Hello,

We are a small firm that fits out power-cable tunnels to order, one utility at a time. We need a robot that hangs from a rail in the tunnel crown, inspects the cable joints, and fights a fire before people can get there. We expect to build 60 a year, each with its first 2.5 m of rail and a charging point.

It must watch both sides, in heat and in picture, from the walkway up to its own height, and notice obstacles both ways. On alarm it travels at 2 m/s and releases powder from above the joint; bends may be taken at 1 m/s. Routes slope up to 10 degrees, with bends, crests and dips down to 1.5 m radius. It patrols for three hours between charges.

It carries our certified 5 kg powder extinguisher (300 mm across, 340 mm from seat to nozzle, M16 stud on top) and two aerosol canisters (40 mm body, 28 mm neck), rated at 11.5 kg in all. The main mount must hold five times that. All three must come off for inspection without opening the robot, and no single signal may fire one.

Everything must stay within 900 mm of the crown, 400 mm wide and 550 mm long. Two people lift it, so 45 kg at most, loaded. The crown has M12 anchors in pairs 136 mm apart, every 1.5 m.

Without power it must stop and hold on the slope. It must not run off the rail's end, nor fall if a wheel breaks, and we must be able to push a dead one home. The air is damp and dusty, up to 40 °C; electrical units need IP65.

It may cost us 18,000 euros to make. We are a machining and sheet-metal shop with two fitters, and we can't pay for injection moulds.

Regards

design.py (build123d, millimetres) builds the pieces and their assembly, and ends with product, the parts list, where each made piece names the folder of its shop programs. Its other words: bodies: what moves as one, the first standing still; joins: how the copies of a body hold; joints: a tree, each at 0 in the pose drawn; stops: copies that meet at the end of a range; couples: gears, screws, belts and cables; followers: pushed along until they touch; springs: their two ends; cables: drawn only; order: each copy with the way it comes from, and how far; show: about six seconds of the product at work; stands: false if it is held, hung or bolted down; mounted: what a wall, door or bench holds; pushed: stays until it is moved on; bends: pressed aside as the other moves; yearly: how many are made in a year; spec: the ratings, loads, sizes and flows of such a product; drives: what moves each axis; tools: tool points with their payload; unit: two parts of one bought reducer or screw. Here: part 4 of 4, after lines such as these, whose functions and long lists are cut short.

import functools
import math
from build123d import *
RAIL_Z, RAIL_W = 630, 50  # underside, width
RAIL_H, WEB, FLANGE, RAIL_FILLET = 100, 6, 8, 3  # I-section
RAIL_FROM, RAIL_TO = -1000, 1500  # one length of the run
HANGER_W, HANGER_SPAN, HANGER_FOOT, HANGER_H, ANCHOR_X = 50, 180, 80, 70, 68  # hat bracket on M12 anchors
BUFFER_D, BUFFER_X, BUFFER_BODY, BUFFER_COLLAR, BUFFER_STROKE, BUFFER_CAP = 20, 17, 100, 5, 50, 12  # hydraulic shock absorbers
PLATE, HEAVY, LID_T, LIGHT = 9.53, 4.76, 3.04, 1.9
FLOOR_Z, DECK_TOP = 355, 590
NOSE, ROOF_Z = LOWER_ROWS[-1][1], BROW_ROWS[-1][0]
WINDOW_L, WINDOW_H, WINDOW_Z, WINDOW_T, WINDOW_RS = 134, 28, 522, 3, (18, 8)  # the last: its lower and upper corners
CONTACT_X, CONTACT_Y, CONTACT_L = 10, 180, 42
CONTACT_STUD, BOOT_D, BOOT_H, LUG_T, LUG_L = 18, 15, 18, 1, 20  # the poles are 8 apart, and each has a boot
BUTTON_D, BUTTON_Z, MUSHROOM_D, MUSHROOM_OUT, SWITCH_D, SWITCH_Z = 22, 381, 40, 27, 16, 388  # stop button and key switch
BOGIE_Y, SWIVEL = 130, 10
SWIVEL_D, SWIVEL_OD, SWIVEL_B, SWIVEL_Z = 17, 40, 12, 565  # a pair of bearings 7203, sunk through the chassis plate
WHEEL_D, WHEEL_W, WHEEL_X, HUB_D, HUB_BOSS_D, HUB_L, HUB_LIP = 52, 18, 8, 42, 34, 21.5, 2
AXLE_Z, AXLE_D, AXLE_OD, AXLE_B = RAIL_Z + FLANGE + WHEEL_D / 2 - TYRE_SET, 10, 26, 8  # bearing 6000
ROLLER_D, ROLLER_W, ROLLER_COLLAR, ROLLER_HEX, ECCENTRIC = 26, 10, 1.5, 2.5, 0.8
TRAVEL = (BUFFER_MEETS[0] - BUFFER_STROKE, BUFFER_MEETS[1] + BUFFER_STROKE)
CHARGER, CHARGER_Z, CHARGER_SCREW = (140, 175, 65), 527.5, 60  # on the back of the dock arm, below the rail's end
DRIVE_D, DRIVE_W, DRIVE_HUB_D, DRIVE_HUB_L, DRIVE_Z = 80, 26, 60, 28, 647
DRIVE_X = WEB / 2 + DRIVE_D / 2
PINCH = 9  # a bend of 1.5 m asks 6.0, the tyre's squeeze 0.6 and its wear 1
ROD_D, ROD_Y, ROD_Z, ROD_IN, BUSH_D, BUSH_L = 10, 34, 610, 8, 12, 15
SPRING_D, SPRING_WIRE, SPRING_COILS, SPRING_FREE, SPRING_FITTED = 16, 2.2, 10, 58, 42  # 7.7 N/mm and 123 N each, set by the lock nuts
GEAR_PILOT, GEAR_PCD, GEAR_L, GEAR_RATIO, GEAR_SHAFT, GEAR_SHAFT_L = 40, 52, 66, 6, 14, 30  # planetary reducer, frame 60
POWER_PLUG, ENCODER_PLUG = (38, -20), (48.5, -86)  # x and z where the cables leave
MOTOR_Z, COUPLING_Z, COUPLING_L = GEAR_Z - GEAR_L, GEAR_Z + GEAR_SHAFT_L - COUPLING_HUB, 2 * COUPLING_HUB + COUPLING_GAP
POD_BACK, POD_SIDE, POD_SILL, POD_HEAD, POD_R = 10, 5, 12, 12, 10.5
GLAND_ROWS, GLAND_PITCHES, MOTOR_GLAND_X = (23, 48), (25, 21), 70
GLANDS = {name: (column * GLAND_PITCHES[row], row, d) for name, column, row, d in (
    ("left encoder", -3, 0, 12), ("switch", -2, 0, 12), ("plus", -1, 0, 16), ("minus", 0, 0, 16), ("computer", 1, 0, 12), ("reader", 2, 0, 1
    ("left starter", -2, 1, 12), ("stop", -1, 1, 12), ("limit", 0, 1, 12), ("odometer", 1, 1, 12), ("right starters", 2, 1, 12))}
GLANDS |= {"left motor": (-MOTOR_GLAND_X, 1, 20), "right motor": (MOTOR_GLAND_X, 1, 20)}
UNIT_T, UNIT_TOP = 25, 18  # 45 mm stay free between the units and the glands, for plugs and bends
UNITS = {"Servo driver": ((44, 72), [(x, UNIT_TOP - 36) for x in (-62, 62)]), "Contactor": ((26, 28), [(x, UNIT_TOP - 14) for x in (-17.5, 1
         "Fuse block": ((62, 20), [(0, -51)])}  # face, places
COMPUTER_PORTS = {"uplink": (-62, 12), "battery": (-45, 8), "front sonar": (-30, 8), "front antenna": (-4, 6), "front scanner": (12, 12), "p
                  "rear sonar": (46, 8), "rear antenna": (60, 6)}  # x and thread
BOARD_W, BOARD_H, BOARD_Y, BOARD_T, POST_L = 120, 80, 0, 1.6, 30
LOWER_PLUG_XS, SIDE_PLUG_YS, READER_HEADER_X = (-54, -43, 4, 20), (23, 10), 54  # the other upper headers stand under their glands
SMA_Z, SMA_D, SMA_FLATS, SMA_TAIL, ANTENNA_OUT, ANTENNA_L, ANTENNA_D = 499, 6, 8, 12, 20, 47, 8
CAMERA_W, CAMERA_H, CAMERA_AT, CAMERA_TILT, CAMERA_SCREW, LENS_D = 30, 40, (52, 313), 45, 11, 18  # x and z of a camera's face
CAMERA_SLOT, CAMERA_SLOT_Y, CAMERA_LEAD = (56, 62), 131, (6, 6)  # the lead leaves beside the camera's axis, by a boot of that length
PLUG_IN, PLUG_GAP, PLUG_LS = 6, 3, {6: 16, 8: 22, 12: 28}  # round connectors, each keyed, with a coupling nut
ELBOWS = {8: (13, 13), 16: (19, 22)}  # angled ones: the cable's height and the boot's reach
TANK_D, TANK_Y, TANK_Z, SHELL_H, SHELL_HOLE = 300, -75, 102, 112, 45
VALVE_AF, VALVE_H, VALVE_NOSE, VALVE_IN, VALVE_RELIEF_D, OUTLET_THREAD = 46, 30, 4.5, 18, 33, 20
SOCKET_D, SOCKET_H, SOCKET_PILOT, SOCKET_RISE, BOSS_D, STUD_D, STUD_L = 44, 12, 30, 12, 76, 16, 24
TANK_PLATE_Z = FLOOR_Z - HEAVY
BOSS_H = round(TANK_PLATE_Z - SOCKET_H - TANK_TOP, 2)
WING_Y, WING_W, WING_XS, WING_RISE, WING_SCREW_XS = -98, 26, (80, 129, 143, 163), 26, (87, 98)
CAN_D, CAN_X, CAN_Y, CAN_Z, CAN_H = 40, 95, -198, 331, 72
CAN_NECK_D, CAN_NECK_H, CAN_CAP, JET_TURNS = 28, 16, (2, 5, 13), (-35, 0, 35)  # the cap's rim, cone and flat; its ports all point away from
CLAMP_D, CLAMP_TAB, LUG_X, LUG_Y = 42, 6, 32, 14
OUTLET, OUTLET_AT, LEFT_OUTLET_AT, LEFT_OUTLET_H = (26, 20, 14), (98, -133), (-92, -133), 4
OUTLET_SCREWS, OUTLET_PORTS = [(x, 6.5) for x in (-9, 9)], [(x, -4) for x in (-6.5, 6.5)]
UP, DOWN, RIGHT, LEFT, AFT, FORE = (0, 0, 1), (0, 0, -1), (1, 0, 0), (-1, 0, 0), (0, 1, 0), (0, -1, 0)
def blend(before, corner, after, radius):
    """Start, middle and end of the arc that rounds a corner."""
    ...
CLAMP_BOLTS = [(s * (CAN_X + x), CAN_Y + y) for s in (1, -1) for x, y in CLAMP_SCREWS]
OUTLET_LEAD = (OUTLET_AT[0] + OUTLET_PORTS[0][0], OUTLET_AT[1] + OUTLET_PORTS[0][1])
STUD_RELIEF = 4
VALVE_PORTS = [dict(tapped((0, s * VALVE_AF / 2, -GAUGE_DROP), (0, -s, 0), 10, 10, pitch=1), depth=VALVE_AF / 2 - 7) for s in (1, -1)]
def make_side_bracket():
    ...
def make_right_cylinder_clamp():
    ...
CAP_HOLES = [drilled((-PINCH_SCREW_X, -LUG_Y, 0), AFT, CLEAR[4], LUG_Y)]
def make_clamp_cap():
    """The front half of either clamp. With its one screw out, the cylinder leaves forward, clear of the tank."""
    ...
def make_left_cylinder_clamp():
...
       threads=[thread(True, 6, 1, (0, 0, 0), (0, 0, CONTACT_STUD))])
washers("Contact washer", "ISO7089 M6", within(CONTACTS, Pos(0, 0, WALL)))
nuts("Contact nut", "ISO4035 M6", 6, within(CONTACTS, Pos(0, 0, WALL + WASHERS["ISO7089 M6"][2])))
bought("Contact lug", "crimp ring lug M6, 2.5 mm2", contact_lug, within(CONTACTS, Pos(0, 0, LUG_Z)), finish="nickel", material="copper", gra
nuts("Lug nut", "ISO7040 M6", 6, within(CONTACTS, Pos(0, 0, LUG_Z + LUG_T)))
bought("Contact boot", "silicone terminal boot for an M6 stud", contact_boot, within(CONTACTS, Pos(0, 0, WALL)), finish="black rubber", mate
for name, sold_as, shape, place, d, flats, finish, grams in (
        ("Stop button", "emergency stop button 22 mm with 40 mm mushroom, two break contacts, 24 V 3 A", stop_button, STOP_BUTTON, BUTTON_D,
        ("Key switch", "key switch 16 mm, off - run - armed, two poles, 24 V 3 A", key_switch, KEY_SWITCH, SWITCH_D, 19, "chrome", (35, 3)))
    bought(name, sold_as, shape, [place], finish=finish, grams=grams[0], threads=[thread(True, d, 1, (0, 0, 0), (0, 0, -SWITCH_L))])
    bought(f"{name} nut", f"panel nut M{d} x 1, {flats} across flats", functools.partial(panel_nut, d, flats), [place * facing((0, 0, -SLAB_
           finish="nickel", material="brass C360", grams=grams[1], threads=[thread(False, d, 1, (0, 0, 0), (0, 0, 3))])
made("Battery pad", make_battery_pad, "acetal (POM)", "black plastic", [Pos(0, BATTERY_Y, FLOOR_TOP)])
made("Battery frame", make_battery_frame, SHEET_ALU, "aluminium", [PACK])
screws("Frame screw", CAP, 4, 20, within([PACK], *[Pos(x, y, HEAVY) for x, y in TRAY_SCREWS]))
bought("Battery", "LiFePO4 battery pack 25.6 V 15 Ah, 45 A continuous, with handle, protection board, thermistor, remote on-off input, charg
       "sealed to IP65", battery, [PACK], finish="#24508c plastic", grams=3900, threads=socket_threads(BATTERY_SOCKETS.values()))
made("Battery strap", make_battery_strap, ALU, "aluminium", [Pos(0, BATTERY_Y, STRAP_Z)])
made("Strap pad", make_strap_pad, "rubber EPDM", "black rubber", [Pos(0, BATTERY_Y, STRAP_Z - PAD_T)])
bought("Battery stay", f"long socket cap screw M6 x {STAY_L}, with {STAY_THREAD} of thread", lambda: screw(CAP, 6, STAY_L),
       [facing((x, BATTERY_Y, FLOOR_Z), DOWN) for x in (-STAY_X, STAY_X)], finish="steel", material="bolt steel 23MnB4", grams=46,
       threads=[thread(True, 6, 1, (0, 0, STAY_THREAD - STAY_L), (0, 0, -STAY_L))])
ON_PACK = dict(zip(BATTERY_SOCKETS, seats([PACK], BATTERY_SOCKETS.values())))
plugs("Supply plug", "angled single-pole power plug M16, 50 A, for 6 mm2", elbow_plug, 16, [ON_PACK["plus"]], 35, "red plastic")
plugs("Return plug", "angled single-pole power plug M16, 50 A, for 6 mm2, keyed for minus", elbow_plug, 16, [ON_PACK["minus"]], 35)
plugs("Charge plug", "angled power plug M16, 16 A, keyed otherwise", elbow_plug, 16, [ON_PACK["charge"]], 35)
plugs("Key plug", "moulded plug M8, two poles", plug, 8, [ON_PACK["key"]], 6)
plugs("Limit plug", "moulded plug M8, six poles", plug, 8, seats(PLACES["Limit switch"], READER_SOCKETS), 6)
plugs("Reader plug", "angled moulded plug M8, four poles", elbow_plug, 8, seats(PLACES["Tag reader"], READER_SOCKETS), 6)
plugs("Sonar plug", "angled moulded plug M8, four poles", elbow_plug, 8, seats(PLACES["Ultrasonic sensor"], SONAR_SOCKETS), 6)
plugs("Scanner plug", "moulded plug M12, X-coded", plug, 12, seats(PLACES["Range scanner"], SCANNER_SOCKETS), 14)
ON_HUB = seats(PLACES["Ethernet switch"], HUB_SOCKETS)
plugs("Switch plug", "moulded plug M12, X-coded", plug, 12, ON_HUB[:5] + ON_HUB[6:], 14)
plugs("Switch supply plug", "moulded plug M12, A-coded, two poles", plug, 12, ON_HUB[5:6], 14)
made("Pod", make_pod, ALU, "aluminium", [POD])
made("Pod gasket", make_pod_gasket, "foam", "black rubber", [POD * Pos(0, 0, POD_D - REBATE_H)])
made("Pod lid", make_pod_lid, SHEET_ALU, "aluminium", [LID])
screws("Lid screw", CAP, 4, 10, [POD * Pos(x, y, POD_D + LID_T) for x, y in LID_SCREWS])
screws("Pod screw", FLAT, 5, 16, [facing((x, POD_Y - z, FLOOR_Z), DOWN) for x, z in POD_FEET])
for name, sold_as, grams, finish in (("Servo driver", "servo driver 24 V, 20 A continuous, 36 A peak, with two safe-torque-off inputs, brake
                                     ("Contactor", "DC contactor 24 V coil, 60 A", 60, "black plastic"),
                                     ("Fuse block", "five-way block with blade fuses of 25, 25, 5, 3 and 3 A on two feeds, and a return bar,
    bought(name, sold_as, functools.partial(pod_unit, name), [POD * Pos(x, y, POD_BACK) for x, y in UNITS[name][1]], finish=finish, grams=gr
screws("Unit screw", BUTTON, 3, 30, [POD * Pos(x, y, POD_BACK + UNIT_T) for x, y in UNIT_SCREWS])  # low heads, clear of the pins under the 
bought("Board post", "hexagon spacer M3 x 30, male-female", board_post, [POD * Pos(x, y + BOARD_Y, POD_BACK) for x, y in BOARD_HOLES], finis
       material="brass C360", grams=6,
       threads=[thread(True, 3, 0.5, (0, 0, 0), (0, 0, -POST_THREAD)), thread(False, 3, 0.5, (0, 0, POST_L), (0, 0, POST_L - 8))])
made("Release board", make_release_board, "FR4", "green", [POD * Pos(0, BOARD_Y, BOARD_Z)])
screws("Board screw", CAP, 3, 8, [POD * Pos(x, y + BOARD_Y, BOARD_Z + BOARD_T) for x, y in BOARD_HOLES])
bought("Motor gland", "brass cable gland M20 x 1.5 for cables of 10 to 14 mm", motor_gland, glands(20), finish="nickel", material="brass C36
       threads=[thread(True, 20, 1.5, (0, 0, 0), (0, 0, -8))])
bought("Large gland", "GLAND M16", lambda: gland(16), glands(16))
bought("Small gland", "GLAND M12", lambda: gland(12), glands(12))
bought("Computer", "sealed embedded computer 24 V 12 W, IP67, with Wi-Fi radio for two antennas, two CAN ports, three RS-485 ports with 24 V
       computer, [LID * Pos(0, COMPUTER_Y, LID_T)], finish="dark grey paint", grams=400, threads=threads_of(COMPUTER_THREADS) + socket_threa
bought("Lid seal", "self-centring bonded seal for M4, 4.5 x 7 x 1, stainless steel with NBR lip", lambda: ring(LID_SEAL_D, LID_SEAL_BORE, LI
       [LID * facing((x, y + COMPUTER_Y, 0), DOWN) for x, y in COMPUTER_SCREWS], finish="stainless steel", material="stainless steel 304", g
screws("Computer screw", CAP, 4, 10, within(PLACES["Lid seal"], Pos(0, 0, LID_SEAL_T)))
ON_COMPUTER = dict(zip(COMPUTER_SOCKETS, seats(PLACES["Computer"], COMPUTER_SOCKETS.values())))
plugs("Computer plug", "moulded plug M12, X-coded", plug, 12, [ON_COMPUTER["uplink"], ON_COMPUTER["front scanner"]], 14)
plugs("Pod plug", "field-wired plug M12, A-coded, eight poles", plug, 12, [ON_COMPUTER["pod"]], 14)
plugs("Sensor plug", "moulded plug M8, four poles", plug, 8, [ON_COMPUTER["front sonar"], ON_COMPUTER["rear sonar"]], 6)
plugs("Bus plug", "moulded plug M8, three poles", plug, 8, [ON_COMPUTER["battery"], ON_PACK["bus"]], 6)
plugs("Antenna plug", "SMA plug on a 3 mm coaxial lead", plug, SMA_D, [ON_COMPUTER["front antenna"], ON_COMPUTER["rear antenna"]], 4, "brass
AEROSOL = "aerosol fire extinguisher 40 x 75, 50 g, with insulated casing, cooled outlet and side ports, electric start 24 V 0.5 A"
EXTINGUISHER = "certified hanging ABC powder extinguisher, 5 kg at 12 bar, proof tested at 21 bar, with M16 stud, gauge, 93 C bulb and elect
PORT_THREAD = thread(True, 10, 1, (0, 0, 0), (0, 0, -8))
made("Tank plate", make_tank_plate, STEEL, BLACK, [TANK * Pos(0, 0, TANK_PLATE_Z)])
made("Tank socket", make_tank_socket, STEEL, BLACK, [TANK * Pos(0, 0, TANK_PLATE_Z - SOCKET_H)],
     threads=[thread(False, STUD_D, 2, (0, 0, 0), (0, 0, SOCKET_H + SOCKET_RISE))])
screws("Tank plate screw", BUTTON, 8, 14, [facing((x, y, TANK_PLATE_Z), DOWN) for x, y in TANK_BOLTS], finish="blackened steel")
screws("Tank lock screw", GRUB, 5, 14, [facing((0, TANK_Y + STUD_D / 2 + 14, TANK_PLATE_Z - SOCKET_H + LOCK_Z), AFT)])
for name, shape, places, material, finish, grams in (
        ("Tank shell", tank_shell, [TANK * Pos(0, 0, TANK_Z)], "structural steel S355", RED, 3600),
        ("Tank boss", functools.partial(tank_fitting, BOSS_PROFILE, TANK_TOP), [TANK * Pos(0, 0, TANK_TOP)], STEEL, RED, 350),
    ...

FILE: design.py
for name, threads in (("Tank boss", [thread(True, STUD_D, 2, (0, 0, BOSS_H + STUD_RELIEF), (0, 0, BOSS_H + STUD_L))]),
                      ("Valve body", threads_of(VALVE_PORTS)), ("Charging valve", [PORT_THREAD]), ("Gauge case", [PORT_THREAD])):
    PIECES[name]["threads"] = threads
made("Side bracket", make_side_bracket, STEEL, BLACK, [Pos(0, WING_Y, FLOOR_Z) * turn for turn in TURNS])
screws("Side bracket screw", BUTTON, 5, 12, [facing((s * x, WING_Y, FLOOR_Z - HEAVY), DOWN) for s in (1, -1) for x in WING_SCREW_XS], finish="blackened steel")
made("Right cylinder clamp", make_right_cylinder_clamp, ALU, "#f03a2e paint", [Pos(CAN_X, CAN_Y, CAN_Z)])
made("Left cylinder clamp", make_left_cylinder_clamp, ALU, "#f03a2e paint", [Pos(-CAN_X, CAN_Y, CAN_Z)])
screws("Clamp screw", CAP, 4, 14, [facing((x, y, FLOOR_Z - CLAMP_TAB), DOWN) for x, y in CLAMP_BOLTS])
made("Clamp cap", make_clamp_cap, ALU, "#f03a2e paint", [Pos(0, CAN_Y, CAN_Z + CAN_NECK_H / 2) * Rot(0, turn, 0) * Pos(CAN_X, 0, 0) for turn in (0, 180)])
screws("Cap screw", CAP, 4, 25, within(PLACES["Clamp cap"], facing(CAP_HOLES[0]["at"], FORE)), finish="blackened steel")
bought("Aerosol casing", AEROSOL, aerosol_casing, CANS, finish="#f03a2e paint", material="stainless steel 304", grams=230)
bought("Aerosol outlet", AEROSOL, aerosol_outlet, CANS, finish="black paint", grams=30)

bought("Release socket", "socket block with two M8 sockets, keyed differently, 24 V 3 A, IP67", release_socket, [Pos(*OUTLET_AT, FLOOR_Z)], finish="white plastic", grams=16,
       threads=socket_threads(OUTLET_SOCKETS))
screws("Socket screw", CAP, 3, 20, [facing((OUTLET_AT[0] + x, OUTLET_AT[1] + y, FLOOR_Z - OUTLET[2]), DOWN) for x, y in OUTLET_SCREWS])
bought("Left release socket", "panel socket M8, three poles, with M10 x 1 shank, 24 V 3 A, IP67", left_release_socket, [Pos(*LEFT_OUTLET_AT, FLOOR_Z)], finish="nickel", grams=10,
       threads=[thread(True, 10, 1, (0, 0, 0), (0, 0, 8))] + socket_threads(LEFT_OUTLET_SOCKETS))
plugs("Cylinder plug", "angled plug M8, three poles, moulded on the starter's lead", elbow_plug, 8,
      seats(PLACES["Release socket"], OUTLET_SOCKETS[:1]) + seats(PLACES["Left release socket"], LEFT_OUTLET_SOCKETS), 6)
plugs("Tank plug", "angled plug M8, four poles, moulded on the starter's lead", elbow_plug, 8, seats(PLACES["Release socket"], OUTLET_SOCKETS[1:]), 6)


def copies_of(name):
    shape = SHAPES[name]()
    return [place * shape for place in PLACES[name]]


if __name__ == "__main__":
    assembly = Compound(children=[
        *copies_of("Rail"),  # Rail
        *copies_of("Rail hanger"),  # Rail hanger
        *copies_of("Hanger bolt"),  # Hanger bolt
        *copies_of("Hanger nut"),  # Hanger nut
        *copies_of("End stop"),  # End stop
        *copies_of("End stop bolt"),  # End stop bolt
        *copies_of("End stop nut"),  # End stop nut
        *copies_of("Buffer"),  # Buffer
        *copies_of("Buffer plunger"),  # Buffer plunger
        *copies_of("Position tag"),  # Position tag
        *copies_of("Limit magnet"),  # Limit magnet
        *copies_of("Dock arm"),  # Dock arm
        *copies_of("Dock bolt"),  # Dock bolt
        *copies_of("Dock nut"),  # Dock nut
        *copies_of("Dock block"),  # Dock block
        *copies_of("Dock blade"),  # Dock blade
        *copies_of("Dock screw"),  # Dock screw
        *copies_of("Dock plug"),  # Dock plug
        *copies_of("Charger"),  # Charger
        *copies_of("Charger screw"),  # Charger screw
        *copies_of("Bogie base"),  # Bogie base
        *copies_of("Bogie cheek"),  # Bogie cheek
        *copies_of("Cheek screw"),  # Cheek screw
        *copies_of("Catch hook"),  # Catch hook
        *copies_of("Hook screw"),  # Hook screw
        *copies_of("Stop pin"),  # Stop pin
        *copies_of("Swivel housing"),  # Swivel housing
        *copies_of("Swivel housing screw"),  # Swivel housing screw
        *copies_of("Swivel bearing inner ring"),  # Swivel bearing inner ring
        *copies_of("Swivel bearing outer ring"),  # Swivel bearing outer ring
        *copies_of("Swivel circlip"),  # Swivel circlip
        *copies_of("Swivel pin"),  # Swivel pin
        *copies_of("Swivel spacer"),  # Swivel spacer
        *copies_of("Swivel washer"),  # Swivel washer
        *copies_of("Swivel nut"),  # Swivel nut
        *copies_of("Load wheel hub"),  # Load wheel hub
        *copies_of("Load wheel tyre"),  # Load wheel tyre
        *copies_of("Wheel bearing inner ring"),  # Wheel bearing inner ring
        *copies_of("Wheel bearing outer ring"),  # Wheel bearing outer ring
        *copies_of("Wheel circlip"),  # Wheel circlip
        *copies_of("Wheel axle"),  # Wheel axle
        *copies_of("Axle spacer"),  # Axle spacer
        *copies_of("Axle washer"),  # Axle washer
        *copies_of("Axle nut"),  # Axle nut
        *copies_of("Guide roller stud"),  # Guide roller stud
        *copies_of("Guide roller ring"),  # Guide roller ring
        *copies_of("Lift roller stud"),  # Lift roller stud
        *copies_of("Lift roller ring"),  # Lift roller ring
        *copies_of("Guide roller screw"),  # Guide roller screw
        *copies_of("Lift roller screw"),  # Lift roller screw
        *copies_of("Odometer ring"),  # Odometer ring
        *copies_of("Odometer head"),  # Odometer head
        *copies_of("Pinch slide"),  # Pinch slide
        *copies_of("Slide bush"),  # Slide bush
        *copies_of("Guide rod"),  # Guide rod
        *copies_of("Stop collar"),  # Stop collar
        *copies_of("Collar set screw"),  # Collar set screw
        *copies_of("Rod block"),  # Rod block
        *copies_of("Rod block screw"),  # Rod block screw
        *copies_of("Tie rod"),  # Tie rod
        *copies_of("Tie rod jam nut"),  # Tie rod jam nut
        *copies_of("Pinch spring"),  # Pinch spring
        *copies_of("Spring washer"),  # Spring washer
        *copies_of("Spring nut"),  # Spring nut
        *copies_of("Jack screw"),  # Jack screw
        *copies_of("Shaft bearing inner ring"),  # Shaft bearing inner ring
        *copies_of("Shaft bearing outer ring"),  # Shaft bearing outer ring
        *copies_of("Inner bearing spacer"),  # Inner bearing spacer
        *copies_of("Outer bearing spacer"),  # Outer bearing spacer
        *copies_of("Drive shaft"),  # Drive shaft
        *copies_of("Wheel spacer"),  # Wheel spacer
        *copies_of("Shaft key"),  # Shaft key
        *copies_of("Drive wheel hub"),  # Drive wheel hub
        *copies_of("Drive wheel tyre"),  # Drive wheel tyre
        *copies_of("End washer"),  # End washer
        *copies_of("End screw"),  # End screw
        *copies_of("Coupling"),  # Coupling
        *copies_of("Coupling screw"),  # Coupling screw
        *copies_of("Coupling housing"),  # Coupling housing
        *copies_of("Reducer screw"),  # Reducer screw
        *copies_of("Reducer case"),  # Reducer case
        *copies_of("Reducer carrier"),  # Reducer carrier
        *copies_of("Reducer sun"),  # Reducer sun
        *copies_of("Sun clamp screw"),  # Sun clamp screw
        *copies_of("Motor stator"),  # Motor stator
        *copies_of("Motor rotor"),  # Motor rotor
        *copies_of("Motor brake"),  # Motor brake
        *copies_of("Motor encoder"),  # Motor encoder
        *copies_of("Motor screw"),  # Motor screw
        *copies_of("Chassis plate"),  # Chassis plate
        *copies_of("Floor plate"),  # Floor plate
        *copies_of("Side plate"),  # Side plate
        *copies_of("Chassis screw"),  # Chassis screw
        *copies_of("Cable saddle"),  # Cable saddle
        *copies_of("Floor screw"),  # Floor screw
        *copies_of("Hood"),  # Hood
        *copies_of("Hood block"),  # Hood block
        *copies_of("Window"),  # Window
        *copies_of("Front chin"),  # Front chin
        *copies_of("Rear chin"),  # Rear chin
        *copies_of("Top cover"),  # Top cover
        *copies_of("Top cover block"),  # Top cover block
        *copies_of("Side cover"),  # Side cover
        *copies_of("Sensor panel"),  # Sensor panel
        *copies_of("Hood insert"),  # Hood insert
        *copies_of("Hood screw"),  # Hood screw
        *copies_of("Chin insert"),  # Chin insert
        *copies_of("Chin screw"),  # Chin screw
        *copies_of("Top cover insert"),  # Top cover insert
        *copies_of("Top cover screw"),  # Top cover screw
        *copies_of("Side cover screw"),  # Side cover screw
        *copies_of("Panel screw"),  # Panel screw
        *copies_of("Rail brush"),  # Rail brush
        *copies_of("Scanner bracket"),  # Scanner bracket
        *copies_of("Bracket screw"),  # Bracket screw
        *copies_of("Range scanner"),  # Range scanner
        *copies_of("Scanner screw"),  # Scanner screw
        *copies_of("Ultrasonic sensor"),  # Ultrasonic sensor
        *copies_of("Sensor insert"),  # Sensor insert
        *copies_of("Sensor screw"),  # Sensor screw
        *copies_of("Camera housing"),  # Camera housing
        *copies_of("Housing screw"),  # Housing screw
        *copies_of("Thermal camera"),  # Thermal camera
        *copies_of("Video camera"),  # Video camera
        *copies_of("Camera screw"),  # Camera screw
        *copies_of("Ethernet switch"),  # Ethernet switch
        *copies_of("Switch screw"),  # Switch screw
        *copies_of("Antenna jack"),  # Antenna jack
        *copies_of("Antenna nut"),  # Antenna nut
        *copies_of("Antenna"),  # Antenna
        *copies_of("Limit switch"),  # Limit switch
        *copies_of("Tag reader"),  # Tag reader
        *copies_of("Reader screw"),  # Reader screw
        *copies_of("Charging contact"),  # Charging contact
        *copies_of("Contact washer"),  # Contact washer
        *copies_of("Contact nut"),  # Contact nut
        *copies_of("Contact lug"),  # Contact lug
        *copies_of("Lug nut"),  # Lug nut
        *copies_of("Contact boot"),  # Contact boot
        *copies_of("Stop button"),  # Stop button
        *copies_of("Stop button nut"),  # Stop button nut
        *copies_of("Key switch"),  # Key switch
        *copies_of("Key switch nut"),  # Key switch nut
        *copies_of("Battery pad"),  # Battery pad
        *copies_of("Battery frame"),  # Battery frame
        *copies_of("Frame screw"),  # Frame screw
        *copies_of("Battery"),  # Battery
        *copies_of("Battery strap"),  # Battery strap
        *copies_of("Strap pad"),  # Strap pad
        *copies_of("Battery stay"),  # Battery stay
        *copies_of("Supply plug"),  # Supply plug
        *copies_of("Return plug"),  # Return plug
        *copies_of("Charge plug"),  # Charge plug
        *copies_of("Key plug"),  # Key plug
        *copies_of("Limit plug"),  # Limit plug
        *copies_of("Reader plug"),  # Reader plug
        *copies_of("Sonar plug"),  # Sonar plug
        *copies_of("Scanner plug"),  # Scanner plug
        *copies_of("Switch plug"),  # Switch plug
        *copies_of("Switch supply plug"),  # Switch supply plug
        *copies_of("Pod"),  # Pod
        *copies_of("Pod gasket"),  # Pod gasket
        *copies_of("Pod lid"),  # Pod lid
        *copies_of("Lid screw"),  # Lid screw
        *copies_of("Pod screw"),  # Pod screw
        *copies_of("Servo driver"),  # Servo driver
        *copies_of("Contactor"),  # Contactor
        *copies_of("Fuse block"),  # Fuse block
        *copies_of("Unit screw"),  # Unit screw
        *copies_of("Board post"),  # Board post
        *copies_of("Release board"),  # Release board
        *copies_of("Board screw"),  # Board screw
        *copies_of("Motor gland"),  # Motor gland
        *copies_of("Large gland"),  # Large gland
        *copies_of("Small gland"),  # Small gland
        *copies_of("Computer"),  # Computer
        *copies_of("Lid seal"),  # Lid seal
        *copies_of("Computer screw"),  # Computer screw
        *copies_of("Computer plug"),  # Computer plug
        *copies_of("Pod plug"),  # Pod plug
        *copies_of("Sensor plug"),  # Sensor plug
        *copies_of("Bus plug"),  # Bus plug
        *copies_of("Antenna plug"),  # Antenna plug
        *copies_of("Tank plate"),  # Tank plate
        *copies_of("Tank socket"),  # Tank socket
        *copies_of("Tank plate screw"),  # Tank plate screw
        *copies_of("Tank lock screw"),  # Tank lock screw
        *copies_of("Tank shell"),  # Tank shell
        *copies_of("Tank boss"),  # Tank boss
        *copies_of("Tank neck"),  # Tank neck
        *copies_of("Powder charge"),  # Powder charge
        *copies_of("Valve body"),  # Valve body
        *copies_of("Valve O-ring"),  # Valve O-ring
        *copies_of("Port seal"),  # Port seal
        *copies_of("Head seal"),  # Head seal
        *copies_of("Charging valve"),  # Charging valve
        *copies_of("Gauge case"),  # Gauge case
        *copies_of("Gauge dial"),  # Gauge dial
        *copies_of("Release head"),  # Release head
        *copies_of("Release bulb"),  # Release bulb
        *copies_of("Side bracket"),  # Side bracket
        *copies_of("Side bracket screw"),  # Side bracket screw
        *copies_of("Right cylinder clamp"),  # Right cylinder clamp
        *copies_of("Left cylinder clamp"),  # Left cylinder clamp
        *copies_of("Clamp screw"),  # Clamp screw
        *copies_of("Clamp cap"),  # Clamp cap
        *copies_of("Cap screw"),  # Cap screw
        *copies_of("Aerosol casing"),  # Aerosol casing
        *copies_of("Aerosol outlet"),  # Aerosol outlet
        *copies_of("Release socket"),  # Release socket
        *copies_of("Socket screw"),  # Socket screw
        *copies_of("Left release socket"),  # Left release socket
        *copies_of("Cylinder plug"),  # Cylinder plug
        *copies_of("Tank plug"),  # Tank plug
    ])


# ---------------------------------------------------------------- the product

def names(piece, part=0, of=1):
    """The copies of a piece, or one of several equal shares of them."""
    count = len(PLACES[piece]) // of
    return [f"{piece}-{k + 1}" for k in range(part * count, (part + 1) * count)]


def listed(vector):
    return [round(v, 3) + 0.0 for v in vector]


def pointing(place, way=UP):
    return listed((place * Pos(way)).position - place.position)


def joint(name, on, place, kind="hinge", way=UP, **more):
    return dict(name=name, type=kind, on=on, moves=name, at=listed(place.position), axis=pointing(place, way), **more)


def put(pieces, part=0, of=1, way=UP, travel=40, **more):
    """Steps that bring copies in along their own axis; pieces named together are one unit and go in as one."""
    pieces, steps = pieces.split(" + "), {}
    for k, copy in enumerate(names(pieces[0], part, of)):
        direction = pointing(PLACES[pieces[0]][int(copy.rsplit("-", 1)[1]) - 1], way)
        steps.setdefault((*direction, k * (len(pieces) > 1)), []).extend(names(piece, part, of)[k] for piece in pieces)
    return [{"put": copies, "from": list(key[:3]), "travel": travel, **more} for key, copies in steps.items()]


def first(piece, part=0, of=1):
    return [{"put": names(piece, part, of)}]


def led_in(piece, lift, *moves):
    """A step for each copy: from its place it is lifted along its own axis, and then makes these straight moves."""
    return [{"put": [copy], "path": [[lift * v for v in pointing(place)], *map(list, moves)]} for copy, place in zip(names(piece), PLACES[piece])]


def group(name, steps, way, travel):
    return [{"group": name, "steps": steps}, {"put": [f"@{name}"], "from": list(way), "travel": travel}]


def rings(name):
    return f"{name} outer ring + {name} inner ring"


# Cables are laid before the pod's lid and the covers go on, and the clamp screws of coupling and reducer are tightened once their shafts are in
def wheel_steps(k):
    steps = first("Load wheel hub", k, 4) + put("Load wheel tyre", k, 4) + put(rings("Wheel bearing"), k, 4) + put("Wheel circlip", k, 4)
    steps += put("Odometer ring") if k == 0 else []
    steps += put("Wheel axle", k, 4, DOWN, 50) + put("Axle spacer", k, 4) + put("Bogie cheek", k, 4) + put("Axle washer", k, 4) + put("Axle nut", k, 4)
    return group(WHEEL[k], steps + (put("Odometer head") if k == 0 else []), UP, 70)

def bogie_steps(k):
    housing = first("Swivel housing", k, 2) + put(rings("Swivel bearing"), k, 2, DOWN) + put("Swivel circlip", k, 2, DOWN)
    steps = first("Bogie base", k, 2) + put("Stop pin", k, 2) + put("Swivel pin", k, 2, DOWN, 70) + put("Swivel spacer", k, 2, DOWN, 60)
    steps += put("Guide roller stud + Guide roller ring", k, 2) + put("Guide roller screw", k, 2)
    steps += put("Lift roller stud + Lift roller ring", k, 2, FORE) + put("Lift roller screw", k, 2)
    steps += wheel_steps(2 * k) + wheel_steps(2 * k + 1) + put("Cheek screw", k, 2, travel=50)
    return (group(f"swivel {k + 1}", housing, DOWN, 30) + put("Swivel housing screw", k, 2) + group(BOGIE[k], steps, UP, 70) + put("Swivel washer", k, 2)
            + put("Swivel nut", k, 2))


def slide_steps(k):
    steps = first("Pinch slide", k, 2) + put("Slide bush", k, 2) + put(rings("Shaft bearing"), 2 * k + 1, 4, DOWN) + put("Outer bearing spacer", k, 2,
            DOWN) + put("Inner bearing spacer", k, 2, DOWN)
    steps += put(rings("Shaft bearing"), 2 * k, 4, DOWN) + put("Drive shaft", k, 2, DOWN, 90) + put("Coupling housing", k, 2, DOWN, 60)
    steps += group(f"coupling {k + 1}", first("Coupling", k, 2) + put("Coupling screw", k, 2), DOWN, 60)
    steps += put("Reducer case + Reducer carrier + Reducer sun", k, 2, DOWN) + put("Reducer screw", k, 2, travel=100) + put("Sun clamp screw", k, 2)
    steps += put("Wheel spacer", k, 2, travel=60) + put("Shaft key", k, 2, RIGHT, 10)
    steps += group(DRIVE[k], first("Drive wheel hub", k, 2) + put("Drive wheel tyre", k, 2), UP, 40) + put("End washer", k, 2) + put("End screw", k, 2)
    return group(SLIDE[k], steps, pointing(TURNS[k], RIGHT), 90)


def end_steps(k, chin_name, fittings):
    steps = first(chin_name) + put("Chin insert", k, 2) + put("Sensor insert", k, 2) + put("Sensor panel", k, 2) + put("Panel screw", k, 2) + put("Ultrasonic sensor", k,
            2) + put("Sensor screw", k, 2) + fittings + put("Sonar plug", k, 2)
    out = pointing(TURNS[k], FORE)
    hood = first("Hood", k, 2) + put("Window", k, 2, AFT, 90) + put("Hood block", k, 2, AFT, 60) + put("Hood insert", k, 2)
    return group(chin_name.lower(), steps, out, 90) + put("Chin screw", k, 2) + group(f"hood {k + 1}", hood, out, 110) + put("Hood screw", k, 2)


def stop_steps(k):
    """The stops and buffers at the dock's end (0) or at the far end (1)."""
    return put("End stop", k, 2, RIGHT) + put("End stop bolt", k, 2, travel=80) + put("End stop nut", k, 2) + put("Buffer + Buffer plunger", k, 2, travel=110)


def order():
    pinch = first("Guide rod") + put("Stop collar", travel=100) + put("Collar set screw") + slide_steps(0) + slide_steps(1) + put("Rod block", way=DOWN, travel=20)
    pinch += put("Tie rod", travel=130) + put("Tie rod jam nut") + put("Pinch spring", travel=60) + put("Spring washer") + put("Spring nut") + put("Jack screw", travel=60)
    pod = first("Pod") + put("Motor gland") + put("Large gland") + put("Small gland") + [step for unit in UNITS for step in put(unit, travel=70)] + put("Unit screw", travel=70)
    pod += put("Board post", travel=70) + put("Release board") + put("Board screw") + put("Pod gasket")
    pod += group("lid", first("Pod lid") + put("Computer") + put("Lid seal") + put("Computer screw"), FORE, 30) + put("Lid screw")
    pod += [step for piece in ("Computer plug", "Pod plug", "Sensor plug", "Antenna plug") for step in put(piece)] + put("Bus plug", 0, 2)
    floor = first("Floor plate") + group("pod", pod, UP, 30) + put("Pod screw") + put("Battery pad") + put("Battery frame") + put("Frame screw")
    floor += put("Ethernet switch") + put("Switch screw") + put("Switch plug") + put("Switch supply plug")
    cameras = first("Camera housing") + led_in("Thermal camera", 9, (0, 0, 70)) + led_in("Video camera", 9, (0, 0, 70)) + put("Camera screw")
    floor += group("cameras", cameras, DOWN, 30) + put("Housing screw") + put("Left release socket", way=DOWN) + put("Release socket", way=DOWN) + put("Socket screw")
    floor += group("tank mount", first("Tank plate") + put("Tank socket", way=DOWN), DOWN, 30) + put("Tank plate screw")
    robot = first("Chassis plate") + group("pinch drive", pinch, UP, 130) + put("Rod block screw", travel=50)
    robot += put("Limit switch") + put("Tag reader") + put("Reader screw") + put("Limit plug") + put("Reader plug") + put("Catch hook", way=AFT) + put("Hook screw")
    robot += put("Motor stator + Motor rotor + Motor brake + Motor encoder", way=DOWN) + put("Motor screw", travel=110)
    robot += bogie_steps(0) + bogie_steps(1)
    robot += put("Scanner bracket", way=DOWN) + put("Bracket screw") + put("Antenna jack", way=DOWN, travel=15) + put("Antenna nut") + put("Antenna")
    robot += put("Range scanner", way=FORE) + put("Scanner screw") + put("Scanner plug")
    for k in (0, 1):
        robot += group(f"side {k + 1}", first("Side plate", k, 2) + put("Cable saddle", k, 2, LEFT), pointing(TURNS[k], RIGHT), 40)
    robot += put("Chassis screw") + group("floor", floor, DOWN, 220) + put("Floor screw")
    robot += put("Battery", way=RIGHT, travel=220) + [{"group": "strap", "steps": first("Battery strap") + put("Strap pad", way=DOWN)},
                                                      {"put": ["@strap"], "path": [[0, 0, 3], [230, 0, 0]]}] + put("Battery stay", travel=210)
    robot += [step for piece, side in (("Return plug", -1), ("Supply plug", -1), ("Key plug", 1), ("Charge plug", 1)) for step in led_in(piece, 7, (side * 120, 0, 0))]
    robot += led_in("Bus plug", 7, (-120, 0, 0))[1:]
    contacts = put("Charging contact", way=DOWN, travel=70) + [step for piece in ("Contact washer", "Contact nut", "Contact lug", "Lug nut", "Contact boot") for step in put(piece)]
    switches = put("Stop button", travel=60) + put("Stop button nut") + put("Key switch", travel=60) + put("Key switch nut")
    robot += end_steps(0, "Front chin", contacts) + end_steps(1, "Rear chin", switches)
    for k in (0, 1):
        cover = first("Top cover", k, 2) + put("Top cover block", k, 2, LEFT) + put("Top cover insert", k, 2) + put("Rail brush", k, 2)
        robot += group(f"top cover {k + 1}", cover, UP, 130) + put("Top cover screw", k, 2)
    robot += put("Side cover") + put("Side cover screw") + put("Side bracket", way=DOWN) + put("Side bracket screw")
    robot += put("Right cylinder clamp", way=DOWN) + put("Left cylinder clamp", way=DOWN) + put("Clamp screw")
    steps = first("Rail") + put("Limit magnet", way=DOWN) + put("Position tag", way=DOWN) + put("Rail hanger") + put("Hanger bolt") + put("Hanger nut", travel=15)
    steps += stop_steps(1)  # before the robot, which could else roll off there
    steps += group("robot", robot, FORE, NOSE + 20 - RAIL_FROM)
    steps += group("dock", first("Dock arm") + [{"put": names("Dock block") + names("Dock blade"), "from": list(UP), "travel": 30}] + put("Dock screw") + put("Charger") + put("Charger screw") + put("Dock plug"), DOWN, 30)
    steps += put("Dock bolt") + put("Dock nut", travel=15)
    steps += stop_steps(0)
    steps += [{"put": [copy for piece, entry in PIECES.items() if entry.get("bought") == EXTINGUISHER for copy in names(piece)], "from": list(DOWN), "travel": 30}]
    steps += led_in("Tank lock screw", 30, (200, 0, 0)) + [{"put": [f"Aerosol casing-{k}", f"Aerosol outlet-{k}"], "from": list(FORE), "travel": 60} for k in (1, 2)]
    return steps + put("Clamp cap", way=FORE) + put("Cap screw") + put("Cylinder plug", travel=8) + put("Tank plug", travel=8)


def pairs(piece, host, kind):
    """Joins every copy of a piece to the copy of its host that carries it."""
    hosts = names(host)
    return [[copy, hosts[k], kind] for k in range(len(hosts)) for copy in names(piece, k, len(hosts))]


def cable(d, corners, finish="black rubber", start=None, held=1, bend=3.2, body="chassis"):
    """A cable on a body, along straight runs with bends of that many diameters. start: another body, which carries its first points; held: how many."""
    points = [Vector(c) for c in corners]
    way = [(points[0], points[1] - points[0])]
    for before, corner, after in zip(points, points[1:], points[2:]):
        enters, _, leaves = blend(before, corner, after, bend * d)
        way += [(enters, corner - before), (leaves, after - corner)]
    way.append((points[-1], points[-1] - points[-2]))
    way = [step for k, step in enumerate(way) if k in (0, len(way) - 1) or min((step[0] - way[k - 1][0]).length, (step[0] - way[-1][0]).length) > 1.5]
    return {"d": d, "finish": finish, "through": [[start if start and k < held else body, listed(p), listed(u.normalized())] for k, (p, u) in enumerate(way)]}


SHEATH_END, HEADER_Y, FUSE_TOP = 56, BOARD_Y + BOARD_H / 2 - 2, UNITS["Fuse block"][1][0][1] + UNITS["Fuse block"][0][1] / 2  # heights in the pod


def spot(place, x=0, y=0, z=0):
    return tuple((place * Pos(x, y, z)).position)


def to_pod(name, z, end=SHEATH_END):
    """The last corners of a cable: above its gland, and in the pod, on a terminal or where its sheath ends."""
    x, y, _ = gland_place(name).position
    return [(x, y, z), (x, y, spot(POD, y=end)[2])]


def to_computer(name, z):
    """The last corners of a cable: above its plug on the computer, and in it."""
    x, y, end = spot(ON_COMPUTER[name], z=PLUG_LS[COMPUTER_PORTS[name][1]])
    return [(x, y, z), (x, y, end)]


def from_elbow(place, d, run, x=0):
    """The first corners of a cable that leaves an angled plug."""
    high, reach = ELBOWS[d]
    return [spot(place, x, -reach, high), spot(place, x, -reach - run, high)]


def out_of(place, length, run, x=0, y=0):
    """The first corners of a cable that leaves a plug or unit of that length along its axis."""
    return [spot(place, x, y, length), spot(place, x, y, length + run)]


def in_pod(d, corners, finish="black plastic"):
    return cable(d, [spot(POD, *c) for c in corners], finish)


LANE_XS, LANE_ZS, ARCH_Z, LOW_Z = (94, 99.5), (566, 571.5, 577), 573.5, 553  # the cables' places in a saddle; the heights at which they cross above the pod
PLUS, MINUS, SIGNAL, SLEEVED, SAFETY = "red plastic", "black plastic", "grey plastic", "#f2efe6 plastic", "yellow plastic"
STARTER = (0, TANK_Y - 12, HEAD.position.Z - 12)

# Supply rails:
#   25.6 V, from the battery through its 50 A fuse, switched on by the key: plus to the first contactor and minus to the fuse block, each by a sheathed core of 6 mm2 and 7 mm.
#     It gives 35 A at full grip and full speed, and 63 A for the 3 s of the motors' peak. The battery's CAN has a lead of its own to the computer.
#   25.6 V switched, behind two contactors in series, by 6 mm2: a 25 A fuse and 2.5 mm2 to each servo driver (10 A rated, 16 A at full grip, 30 A peak).
#   25.6 V, 3 A fuse, 0.75 mm2: the computer (0.8 A), which supplies both ultrasonic sensors with 25.6 V, and the front scanner over Ethernet.
#   25.6 V, 3 A fuse, 0.75 mm2: the Ethernet switch (0.9 A). Its converter gives 48 V to five ports: the four cameras and the rear scanner, 17 W of 30.
#   25.6 V, 5 A fuse, 0.75 mm2: the release board, which stays live when a driver's fuse blows. On it are 2 A for logic, coils and brakes (1 A), and 3 A for the firing circuit.
#   5 V, 0.1 A: made on that board for its own logic.
#   29.2 V, 10 A, from the charger on the dock arm, by the dock's blades: by the two charging contacts and 2.5 mm2 to the battery's charge switch, which the computer closes once the dock is confirmed.
# The key switch has a lead of its own to the battery's on-off input.
# Each motor: its servo driver, by a cable of 12 mm with three cores of 2.5 mm2; the brake's pair in it goes to the release board. Each encoder: its driver, by a screened cable.
# Each camera and scanner has an Ethernet cable of its own, and the switch one to the computer. Each ultrasonic sensor and each antenna has its own lead to the computer.
# Odometer, limit switch, tag reader, stop button and key switch: the release board.
# Stop button and limit switch lie in both channels of the stop loop. One channel feeds the contactors' coils and the brakes' gates, the other the brakes' coils, and each
# a safe-torque-off input of both drivers. So the brakes fall in whatever the motors feed back, and the stop's energy goes into brakes and tyres. The board must then be reset.
# The limit switch stays open beyond its magnet and closes when it passes it again. The board's creep relay bridges it, but not the stop button, under 0.2 m/s only:
# to leave an end, or to run onto the dock. There the buffers take the robot up, with 0.8 J, and the brakes hold it.
# The three starters: the release board's fire outputs, behind the key switch and the arming relay, each with its own 1 A fuse and a limit of 0.8 A.
# Each starter's lead has its own keyed plug under the floor, which is drawn by hand with all covers on.
# Every lead that passes a gland of the pod has its plug at the far end, and is wired in before the lid goes on.
def cables():
    return drive_cables() + data_cables() + switch_cables() + starter_cables() + pod_wires()


def lane(side, column, level, *ys):
    """Corners of a cable that runs through the saddle on a side plate."""
    return [(side * LANE_XS[column], y, LANE_ZS[level]) for y in ys]


def drive_cables():
    """The dock's lead to the charger, and the charger's to the tunnel's crown; motors, encoders, battery and charging contacts."""
    end, corner = from_elbow(PLACES["Dock plug"][0], 16, 30)
    x, _, low = corner
    _, y, foot = spot(PLACES["Charger"][0], 0, -CHARGER[1] / 2, CHARGER[2] / 2)
    out = [cable(8, [end, corner, (x, y, low), (x, y, foot)], body="rail"),
           cable(8, [(-x, y, foot), (-x, y, low), (-x - 58, y, low), (-x - 58, y, RAIL_Z + RAIL_H + HANGER_H)], body="rail")]
    for side, name, slide in zip((1, -1), ("right", "left"), SLIDE):
        x, z = side * (DRIVE_X + POWER_PLUG[0]), MOTOR_Z + POWER_PLUG[1]
        out.append(cable(12, [(x, 0, z), (x, 0, ARCH_Z), *to_pod(f"{name} motor", ARCH_Z)], "#e07818 plastic", slide, held=2, bend=3))
        x, z = side * (DRIVE_X + ENCODER_PLUG[0]), MOTOR_Z + ENCODER_PLUG[1]
        out.append(cable(5, [(x, 0, z), (x, 0, LOW_Z), *to_pod(f"{name} encoder", LOW_Z, UNIT_TOP)], "#2f8a48 plastic", slide, held=2))
    out += [cable(7, [*from_elbow(ON_PACK["plus"], 16, 14), (0, 26, 571), (0, -24, 571), *to_pod("plus", 571, UNIT_TOP)], PLUS),
            cable(7, [*from_elbow(ON_PACK["minus"], 16, 13), (0, 40, 562), *to_pod("minus", 562, FUSE_TOP)], MINUS)]
    for column, (lug, side, finish) in enumerate(zip(PLACES["Contact lug"], (1, -1), (PLUS, MINUS))):
        x = 74 + 6 * column
        out.append(cable(3.6, [spot(lug, LUG_L, 0, 2.5), spot(lug, LUG_L + 18, 0, 2.5), (side * 48, -CONTACT_Y, 476 + 4 * column), (x, -160 - 5 * column, 484 + 6 * column),
                               (x, -120, LANE_ZS[1]), *lane(1, column, 1, -90, 40), *from_elbow(ON_PACK["charge"], 16, 12, 2.5 * -side)[::-1]], finish))
    return out


def data_cables():
    """Cameras, scanners, ultrasonic sensors, antennas and buses."""
    data, sensor, lead = PLUG_LS[12], PLUG_LS[8], CAMERA_H + CAMERA_LEAD[1]
    (front, rear), (front_sonar, rear_sonar) = PLACES["Scanner plug"], PLACES["Sonar plug"]
    out = []
    for place, port, middle in zip(PLACES["Video camera"] + PLACES["Thermal camera"], (2, 0, 3, 1), ((11, 137, 361), (4, 135, 360), (14, 146, 392), (4, 152, 380))):
        out.append(cable(4.5, [*out_of(place, lead, 11, y=CAMERA_LEAD[0]), middle, *out_of(ON_HUB[port], data, middle[0] + 11)[::-1]], SIGNAL))
    return out + [
        cable(4.5, [spot(front, z=data), *to_computer("front scanner", WINDOW_Z)], SIGNAL),
        cable(4.5, [*out_of(rear, data, 15), (16, 132, 490), *out_of(ON_HUB[4], data, 22)[::-1]], SIGNAL),
        cable(4.5, [*out_of(ON_HUB[6], data, 68), *lane(-1, 1, 2, 72, -82), *to_computer("uplink", LANE_ZS[2])], SIGNAL),
        cable(4, [*out_of(ON_HUB[5], data, 56), *lane(-1, 0, 0, 104, -12), (-90, -38, 561), *to_pod("switch", 561)], PLUS),
        cable(4, [*out_of(ON_PACK["bus"], sensor, 14), *lane(-1, 0, 1, 36, -98), *to_computer("battery", LANE_ZS[1] - 8)], SIGNAL),
        cable(5, [*to_computer("pod", LOW_Z)[::-1], *to_pod("computer", LOW_Z)], SIGNAL),
        cable(3, [*from_elbow(front_sonar, 8, 12), (-30, -160, 495), *to_computer("front sonar", 495)], SIGNAL),
        cable(3, [*from_elbow(rear_sonar, 8, 12), (60, 140, 480), (60, 132, LANE_ZS[2]), *lane(1, 0, 2, 70, -80), *to_computer("rear sonar", LANE_ZS[2])], SIGNAL),
        cable(3, [*out_of(JACKS[0], -SMA_TAIL, -12), *to_computer("front antenna", SMA_Z)]),
        cable(3, [*out_of(JACKS[1], -SMA_TAIL, -10), (68, 146, SMA_Z), (68, 132, LANE_ZS[2]), *lane(1, 1, 2, 73, -84), *to_computer("rear antenna", LANE_ZS[2])]),
    ]


def switch_cables():
    """Stop button, key switch, limit switch, tag reader and odometer."""
    sensor, odometer = PLUG_LS[8], out_of(PLACES["Odometer head"][0], 18, 18)
    return [
        cable(5, [*out_of(STOP_BUTTON, -SWITCH_L, -12, x=6), (-28, 151, 392), (-28, 151, 540), (-60, 146, LANE_ZS[0]), *lane(-1, 1, 0, 112, -112), (-50, -108, LOW_Z),
                  *to_pod("stop", LOW_Z, HEADER_Y)], SAFETY),
        cable(3, [*out_of(KEY_SWITCH, -SWITCH_L, -11, x=4), (24, 150, BUTTON_Z), *out_of(STOP_BUTTON, -SWITCH_L, -14, x=-6)[::-1]], SAFETY),
        cable(3, [*out_of(KEY_SWITCH, -SWITCH_L, -11, x=-4), (44, 128, 440), (44, 128, 568), *out_of(ON_PACK["key"], sensor, 10.5)[::-1]], SAFETY),
        cable(4, [*from_elbow(PLACES["Reader plug"][0], 8, 10), (50, 44, LANE_ZS[0]), *lane(1, 0, 0, 34, -12), (90, -38, 561), *to_pod("reader", 561)], SIGNAL),
        cable(4, [*out_of(PLACES["Limit plug"][0], sensor, 7), *to_pod("limit", LOW_Z - 10, HEADER_Y)], SIGNAL),
        cable(3, [*odometer, (odometer[1][0], -BOGIE_Y - 8, 562), (50, -108, 562), *to_pod("odometer", 562, HEADER_Y)], SIGNAL, BOGIE[0]),
    ]


def starter_cables():
    """From the board to the sockets under the floor, and from their plugs to the extinguishers."""
    out = [cable(4, [(*OUTLET_LEAD, FLOOR_Z), (*OUTLET_LEAD, 430), (84, -134, 470), (84, -124, 525), (80, -108, LOW_Z - 3), *to_pod("right starters", LOW_Z - 3, HEADER_Y)], SLEEVED),
           cable(3, [(*LEFT_OUTLET_AT, FLOOR_Z + 8), (*LEFT_OUTLET_AT, 430), (-84, -134, 470), (-84, -124, 525), (-80, -108, LOW_Z - 6), *to_pod("left starter", LOW_Z - 6, HEADER_Y)], SLEEVED)]
    for side, place in zip((1, -1), PLACES["Cylinder plug"]):
        out.append(cable(3, [(side * (CAN_X + 10), CAN_Y + 17, FLOOR_Z - 4), (side * (CAN_X + 15), CAN_Y + 26, FLOOR_Z - 4), *from_elbow(place, 8, 12)[::-1]]))
    return out + [
        cable(4, [*from_elbow(PLACES["Tank plug"][0], 8, 26), (60, -20, 332), (30, 48, 318), (10, 84, 268), (0, 82, 156), (-10, 36, 106), (-36, -50, 66), (-33, -100, 42),
                  (-14, -127, 40), (14, -124, 56), (46, -104, 58), (24, -104, 33), (0, -108, STARTER[2]), STARTER], SLEEVED),
        cable(5, [(-4, TANK_Y - 8, STARTER[2] + 1), (-33, -100, STARTER[2] + 4), (-33, -100, 10)], SLEEVED),  # the heat-sensitive cord
        cable(1.5, [(-VALVE_AF / 2, -80, 64), (-42, -84, 66), (-62, -88, 78), (-82, -90, 83), (-110, -90, 79)], "#4a3a30 plastic"),  # the tail of the valve's seal wire
    ]


def pod_wires():
    face, top, under, edge = POD_BACK + UNIT_T, BOARD_Z + 6, BOARD_Z - 2.5, BOARD_Y - BOARD_H / 2 + 2
    low, rim, (back, front) = UNIT_TOP - UNITS["Contactor"][0][1], BOARD_W / 2 - 2, GLAND_ROWS
    # From the battery's terminal to the fuse block, from contactor to contactor, and on to the drivers' two fuses
    out = [in_pod(5, [(x, low, POD_BACK + 6), (x, FUSE_TOP, POD_BACK + 6)], PLUS) for x in (-17, 17)]
    out.append(in_pod(5, [(-17, low, face - 4.5), (-17, low - 18, face - 4.5), (17, low - 18, face - 4.5), (17, low, face - 4.5)], PLUS))
    for depth, x, finish in ((POD_BACK + 5, -2.5, PLUS), (POD_BACK + 20, 2.5, MINUS)):
        out += [in_pod(3.6, [(side * 26, FUSE_TOP, depth), (side * 26, FUSE_TOP + 18, depth), (side * 40, FUSE_TOP + 18, depth)], finish) for side in (1, -1)]
        out.append(in_pod(2.2, [(LOWER_PLUG_XS[0] + x, edge, top), (LOWER_PLUG_XS[0] + x, -52 + x, top), (-18 - 2 * x, -52 + x, top), (-18 - 2 * x, -52 + x, face)], finish))
    # Out of each motor cable: three phases to the driver, and the brake's pair to the board. From the board to the driver: both channels and the brake's request
    for side in (1, -1):
        x = side * MOTOR_GLAND_X
        out += [in_pod(3.6, [(x + u, SHEATH_END, front + v), (x + u, 48, front + v), (x + 1.5 * u - 4 * side, 27, face - 5 + v), (x + 1.5 * u - 4 * side, UNIT_TOP, face - 5 + v)])
                for u, v in ((-3.6, 0), (0, -2), (3.6, 0))]
        out.append(in_pod(2.4, [(x, SHEATH_END, front + 3), (x, SIDE_PLUG_YS[0], front + 3), (side * rim, SIDE_PLUG_YS[0], top)], SAFETY))
        out.append(in_pod(2.4, [(side * rim, SIDE_PLUG_YS[1], top), (x + 4 * side, SIDE_PLUG_YS[1], top), (x + 4 * side, SIDE_PLUG_YS[1], face)], SAFETY))
    # The supplies of switch and computer; the computer's bus to the drivers and its link to the board; the tag reader's cores; the two coils
    switch, link, reader_x = (GLANDS[name][0] for name in ("switch", "computer", "reader"))
    out += [in_pod(3, [(switch, SHEATH_END, back), (switch, 44, back), (-36, 36, POD_BACK + 6), (0, 36, POD_BACK + 6), (0, FUSE_TOP, POD_BACK + 6)], PLUS),
            in_pod(3, [(link - 1, SHEATH_END, back), (link - 1, 44, back), (12, 36, face), (0, 30, face), (0, -32, face + 1), (0, FUSE_TOP, face - 3)], PLUS),
            in_pod(2, [(link + 1.5, SHEATH_END, back), (link + 1.5, 38, back), (43, 30, back), (43, UNIT_TOP, back)], SIGNAL),
            in_pod(2, [(x, y, POD_BACK + 2.5) for x, y in ((-43, UNIT_TOP), (-43, UNIT_TOP + 8), (43, UNIT_TOP + 8), (43, UNIT_TOP))], SIGNAL),
            in_pod(2, [(reader_x, SHEATH_END, back), (reader_x, 48, back), (READER_HEADER_X, 48, top - 1), (READER_HEADER_X, HEADER_Y, top - 1)], SIGNAL)]
    ends = ([(-11, -20, under), (-11, low, face + 1.5), (-11, low + 3, face)], [(11, -20, under), (11, low, face + 1.5), (11, low + 3, face)], [(22, 34, under), (link, 48, back + 2), (link, SHEATH_END, back + 2)])
    for x, way in zip(LOWER_PLUG_XS[1:], ends):
        out.append(in_pod(1.3, [(x, edge, top), (x, edge - 8, top), (x, edge - 8, under), (x, edge + 14, under), *way], SIGNAL))
    return out


def drive_to(y, seconds):
    return {"move": {DRIVE[0]: round(-360 * y / (math.pi * DRIVE_D))}, "seconds": seconds}


# The two wheels give 180 N rated and grip with 295 N (246 N of pinch, friction 0.6). A slope of 10 degrees asks 65 N, and 110 N with losses and 0.5 m/s2.
# Screws in tapped metal, and plain nuts, are set with medium thread locker.
RATED, PEAK, WHEEL_SPEED = 3.6, 10.8, 3000  # N m after a reducer of 95% efficiency; degrees a second, which is 2.09 m/s
ROBOT_GRAMS, RAIL_GRAMS = 35000, 14000

product = {
    "name": "Rail-mounted tunnel inspection and fire-fighting robot",
    "yearly": 60,
    "pieces": PIECES,
    "bodies": {body: [copy for piece, bodies in SPREAD.items() if body in bodies for copy in names(piece, list(bodies).index(body), len(bodies))]
               for body in (*RAIL, *PLUNGER, "chassis", *BOGIE, *SLIDE, *DRIVE, *ROTOR, *WHEEL, *GUIDE, *LIFT)},
    "joins": [
        *pairs("Limit magnet", "Rail", "glue"), *pairs("Position tag", "Rail", "glue"), *pairs("Stop pin", "Bogie base", "press"),
        *pairs("Swivel bearing outer ring", "Swivel housing", "press"), *pairs("Swivel circlip", "Swivel housing", "snap"),
        *pairs("Load wheel tyre", "Load wheel hub", "glue"), *pairs("Drive wheel tyre", "Drive wheel hub", "glue"),
        *pairs("Wheel bearing outer ring", "Load wheel hub", "press"), *pairs("Wheel circlip", "Load wheel hub", "snap"), ["Odometer ring-1", "Load wheel hub-1", "glue"],
        *pairs("Slide bush", "Pinch slide", "press"),
        *pairs("Cable saddle", "Side plate", "glue"), ["Pod gasket-1", "Pod-1", "glue"],  # saddles, gasket, pad and brushes are self-adhesive
        ["Strap pad-1", "Battery strap-1", "glue"], *pairs("Rail brush", "Top cover", "glue"),
        *pairs("Coupling", "Drive shaft", "clamp"), *pairs("Coupling", "Reducer carrier", "clamp"), *pairs("Reducer sun", "Motor rotor", "clamp"),
        *pairs("Window", "Hood", "glue"), *pairs("Hood block", "Hood", "glue"), *pairs("Top cover block", "Top cover", "glue"),  # epoxy, good to 120 C
        # The inserts are melted in hot
        *pairs("Hood insert", "Hood block", "press"), *pairs("Top cover insert", "Top cover block", "press"),
        *[[copy, chin_copy, "press"] for k, chin_copy in enumerate(("Front chin-1", "Rear chin-1"))
          for copy in names("Chin insert", k, 2) + names("Sensor insert", k, 2)],
        *pairs("Contact boot", "Contact washer", "press"),
        ["Tank socket-1", "Tank plate-1", "weld"],  # MIG
    ],
    "joints": [
        {"name": "travel", "type": "slide", "on": "rail", "moves": "chassis", "at": [0, 0, AXLE_Z], "axis": list(AFT), "range": list(TRAVEL)},
        *[joint(name, "rail", place, "slide", range=[-BUFFER_STROKE, 0]) for name, place in zip(PLUNGER, BUFFERS)],
        *[joint(name, "chassis", place * Pos(0, 0, SWIVEL_Z + SWIVEL_B), range=[-SWIVEL, SWIVEL]) for name, place in zip(BOGIE, BOGIES)],
        *[joint(name, "chassis", place * Pos(0, 0, ROD_Z), "slide", RIGHT, range=[-PINCH, PINCH]) for name, place in zip(SLIDE, DRIVES)],
        *[joint(name, slide, place * Pos(0, 0, ROD_Z)) for name, slide, place in zip(DRIVE, SLIDE, DRIVES)],
        *[joint(name, slide, place * Pos(0, 0, -30)) for name, slide, place in zip(ROTOR, SLIDE, MOTORS)],
        *[joint(name, BOGIE[k // 2], place * Pos(0, 0, WHEEL_W / 2)) for k, (name, place) in enumerate(zip(WHEEL, WHEELS))],
        *[joint(name, BOGIE[2 * k // len(places)], place * Pos(0, 0, ROLLER_W / 2)) for bodies, places in ((GUIDE, GUIDES), (LIFT, LIFTS))
          for k, (name, place) in enumerate(zip(bodies, places))],
    ],
    "stops": [{"joint": "travel", "at": TRAVEL[0], "between": ["Load wheel tyre-1", "Buffer plunger-1"]},
              {"joint": "travel", "at": TRAVEL[1], "between": ["Load wheel tyre-4", "Buffer plunger-3"]},
              *[{"joint": name, "at": end, "between": [f"Buffer plunger-{k + 1}", f"Buffer-{k + 1}"]} for k, name in enumerate(PLUNGER) for end in (-BUFFER_STROKE, 0)],
              *[{"joint": name, "at": end, "between": [f"Stop pin-{k + 1}", "Chassis plate-1"]} for k, name in enumerate(BOGIE) for end in (-SWIVEL, SWIVEL)],
              *[{"joint": name, "at": end, "between": [f"Pinch slide-{k + 1}", stop]} for k, name in enumerate(SLIDE)
                for end, stop in ((-PINCH, "Stop collar-1"), (PINCH, f"Rod block-{k + 1}"))]],
    "couples": [
        {"follows": "travel", "drive": DRIVE[0], "between": ["Rail-1", "Drive wheel tyre-1"], "friction": True},
        {"follows": DRIVE[1], "drive": "travel", "between": ["Drive wheel tyre-2", "Rail-1"], "friction": True},
        *[{"follows": name, "drive": "travel", "between": [copy, "Rail-1"], "friction": True}
          for bodies, tread in ((WHEEL, "Load wheel tyre"), (GUIDE, "Guide roller ring"), (LIFT, "Lift roller ring")) for name, copy in zip(bodies, names(tread))],
        *[{"follows": rotor, "drive": wheel, "ratio": GEAR_RATIO, "between": [f"Reducer sun-{k + 1}", f"Reducer carrier-{k + 1}"], "unit": True}
          for k, (rotor, wheel) in enumerate(zip(ROTOR, DRIVE))],
    ],
    # The rail steers each bogie by its guide rollers: it stays square on the straight, and swings 5 degrees in a bend
    "followers": [{"joint": name, "between": [names("Guide roller ring", k, 2)[0], "Rail-1"], "pushed": True} for k, name in enumerate(BOGIE)]
                 + [{"joint": name, "between": [f"Buffer plunger-{k + 1}", f"Load wheel tyre-{wheel}"], "toward": 1} for k, (name, wheel) in enumerate(zip(PLUNGER, (1, 2, 4, 3)))],
    "bends": [["Dock blade-1", "Charging contact-2"], ["Dock blade-2", "Charging contact-1"]],
    "springs": [{"copy": f"Pinch spring-{k + 1}", "from": [SLIDE[1 - k], listed(place.position)], "to": [SLIDE[k], listed((place * Pos(0, 0, SPRING_FITTED)).position)]}
                for k, place in enumerate(PLACES["Pinch spring"])],
    "drives": [{"joint": name, "by": [f"Motor stator-{k + 1}", f"Motor rotor-{k + 1}"], "rated": RATED, "peak": PEAK, "speed": WHEEL_SPEED, "brake": True}
               for k, name in enumerate(DRIVE)],
    "tools": [{"on": "Tank socket-1", "at": [0, TANK_Y, TANK_PLATE_Z - SOCKET_H], "payload_kg": 11.5}],
    "cables": cables(),
    "order": order(),
    "show": [drive_to(660, 1.2), {"light": True, "seconds": 0.6}, drive_to(-170, 1.4), dict(drive_to(TRAVEL[0], 3), steady=True)],
    "stands": False,
    "mounted": ["Rail hanger-1", "Rail hanger-2"],
    "spec": {"grams": ROBOT_GRAMS + RAIL_GRAMS, "volts": 25.6, "watts": 100, "run_hours": 3,
             "loads": [{"in": "Tank shell-1", "bar": 21}, {"on": "Tank socket-1", "newtons": 570, "way": list(DOWN)}]},
}
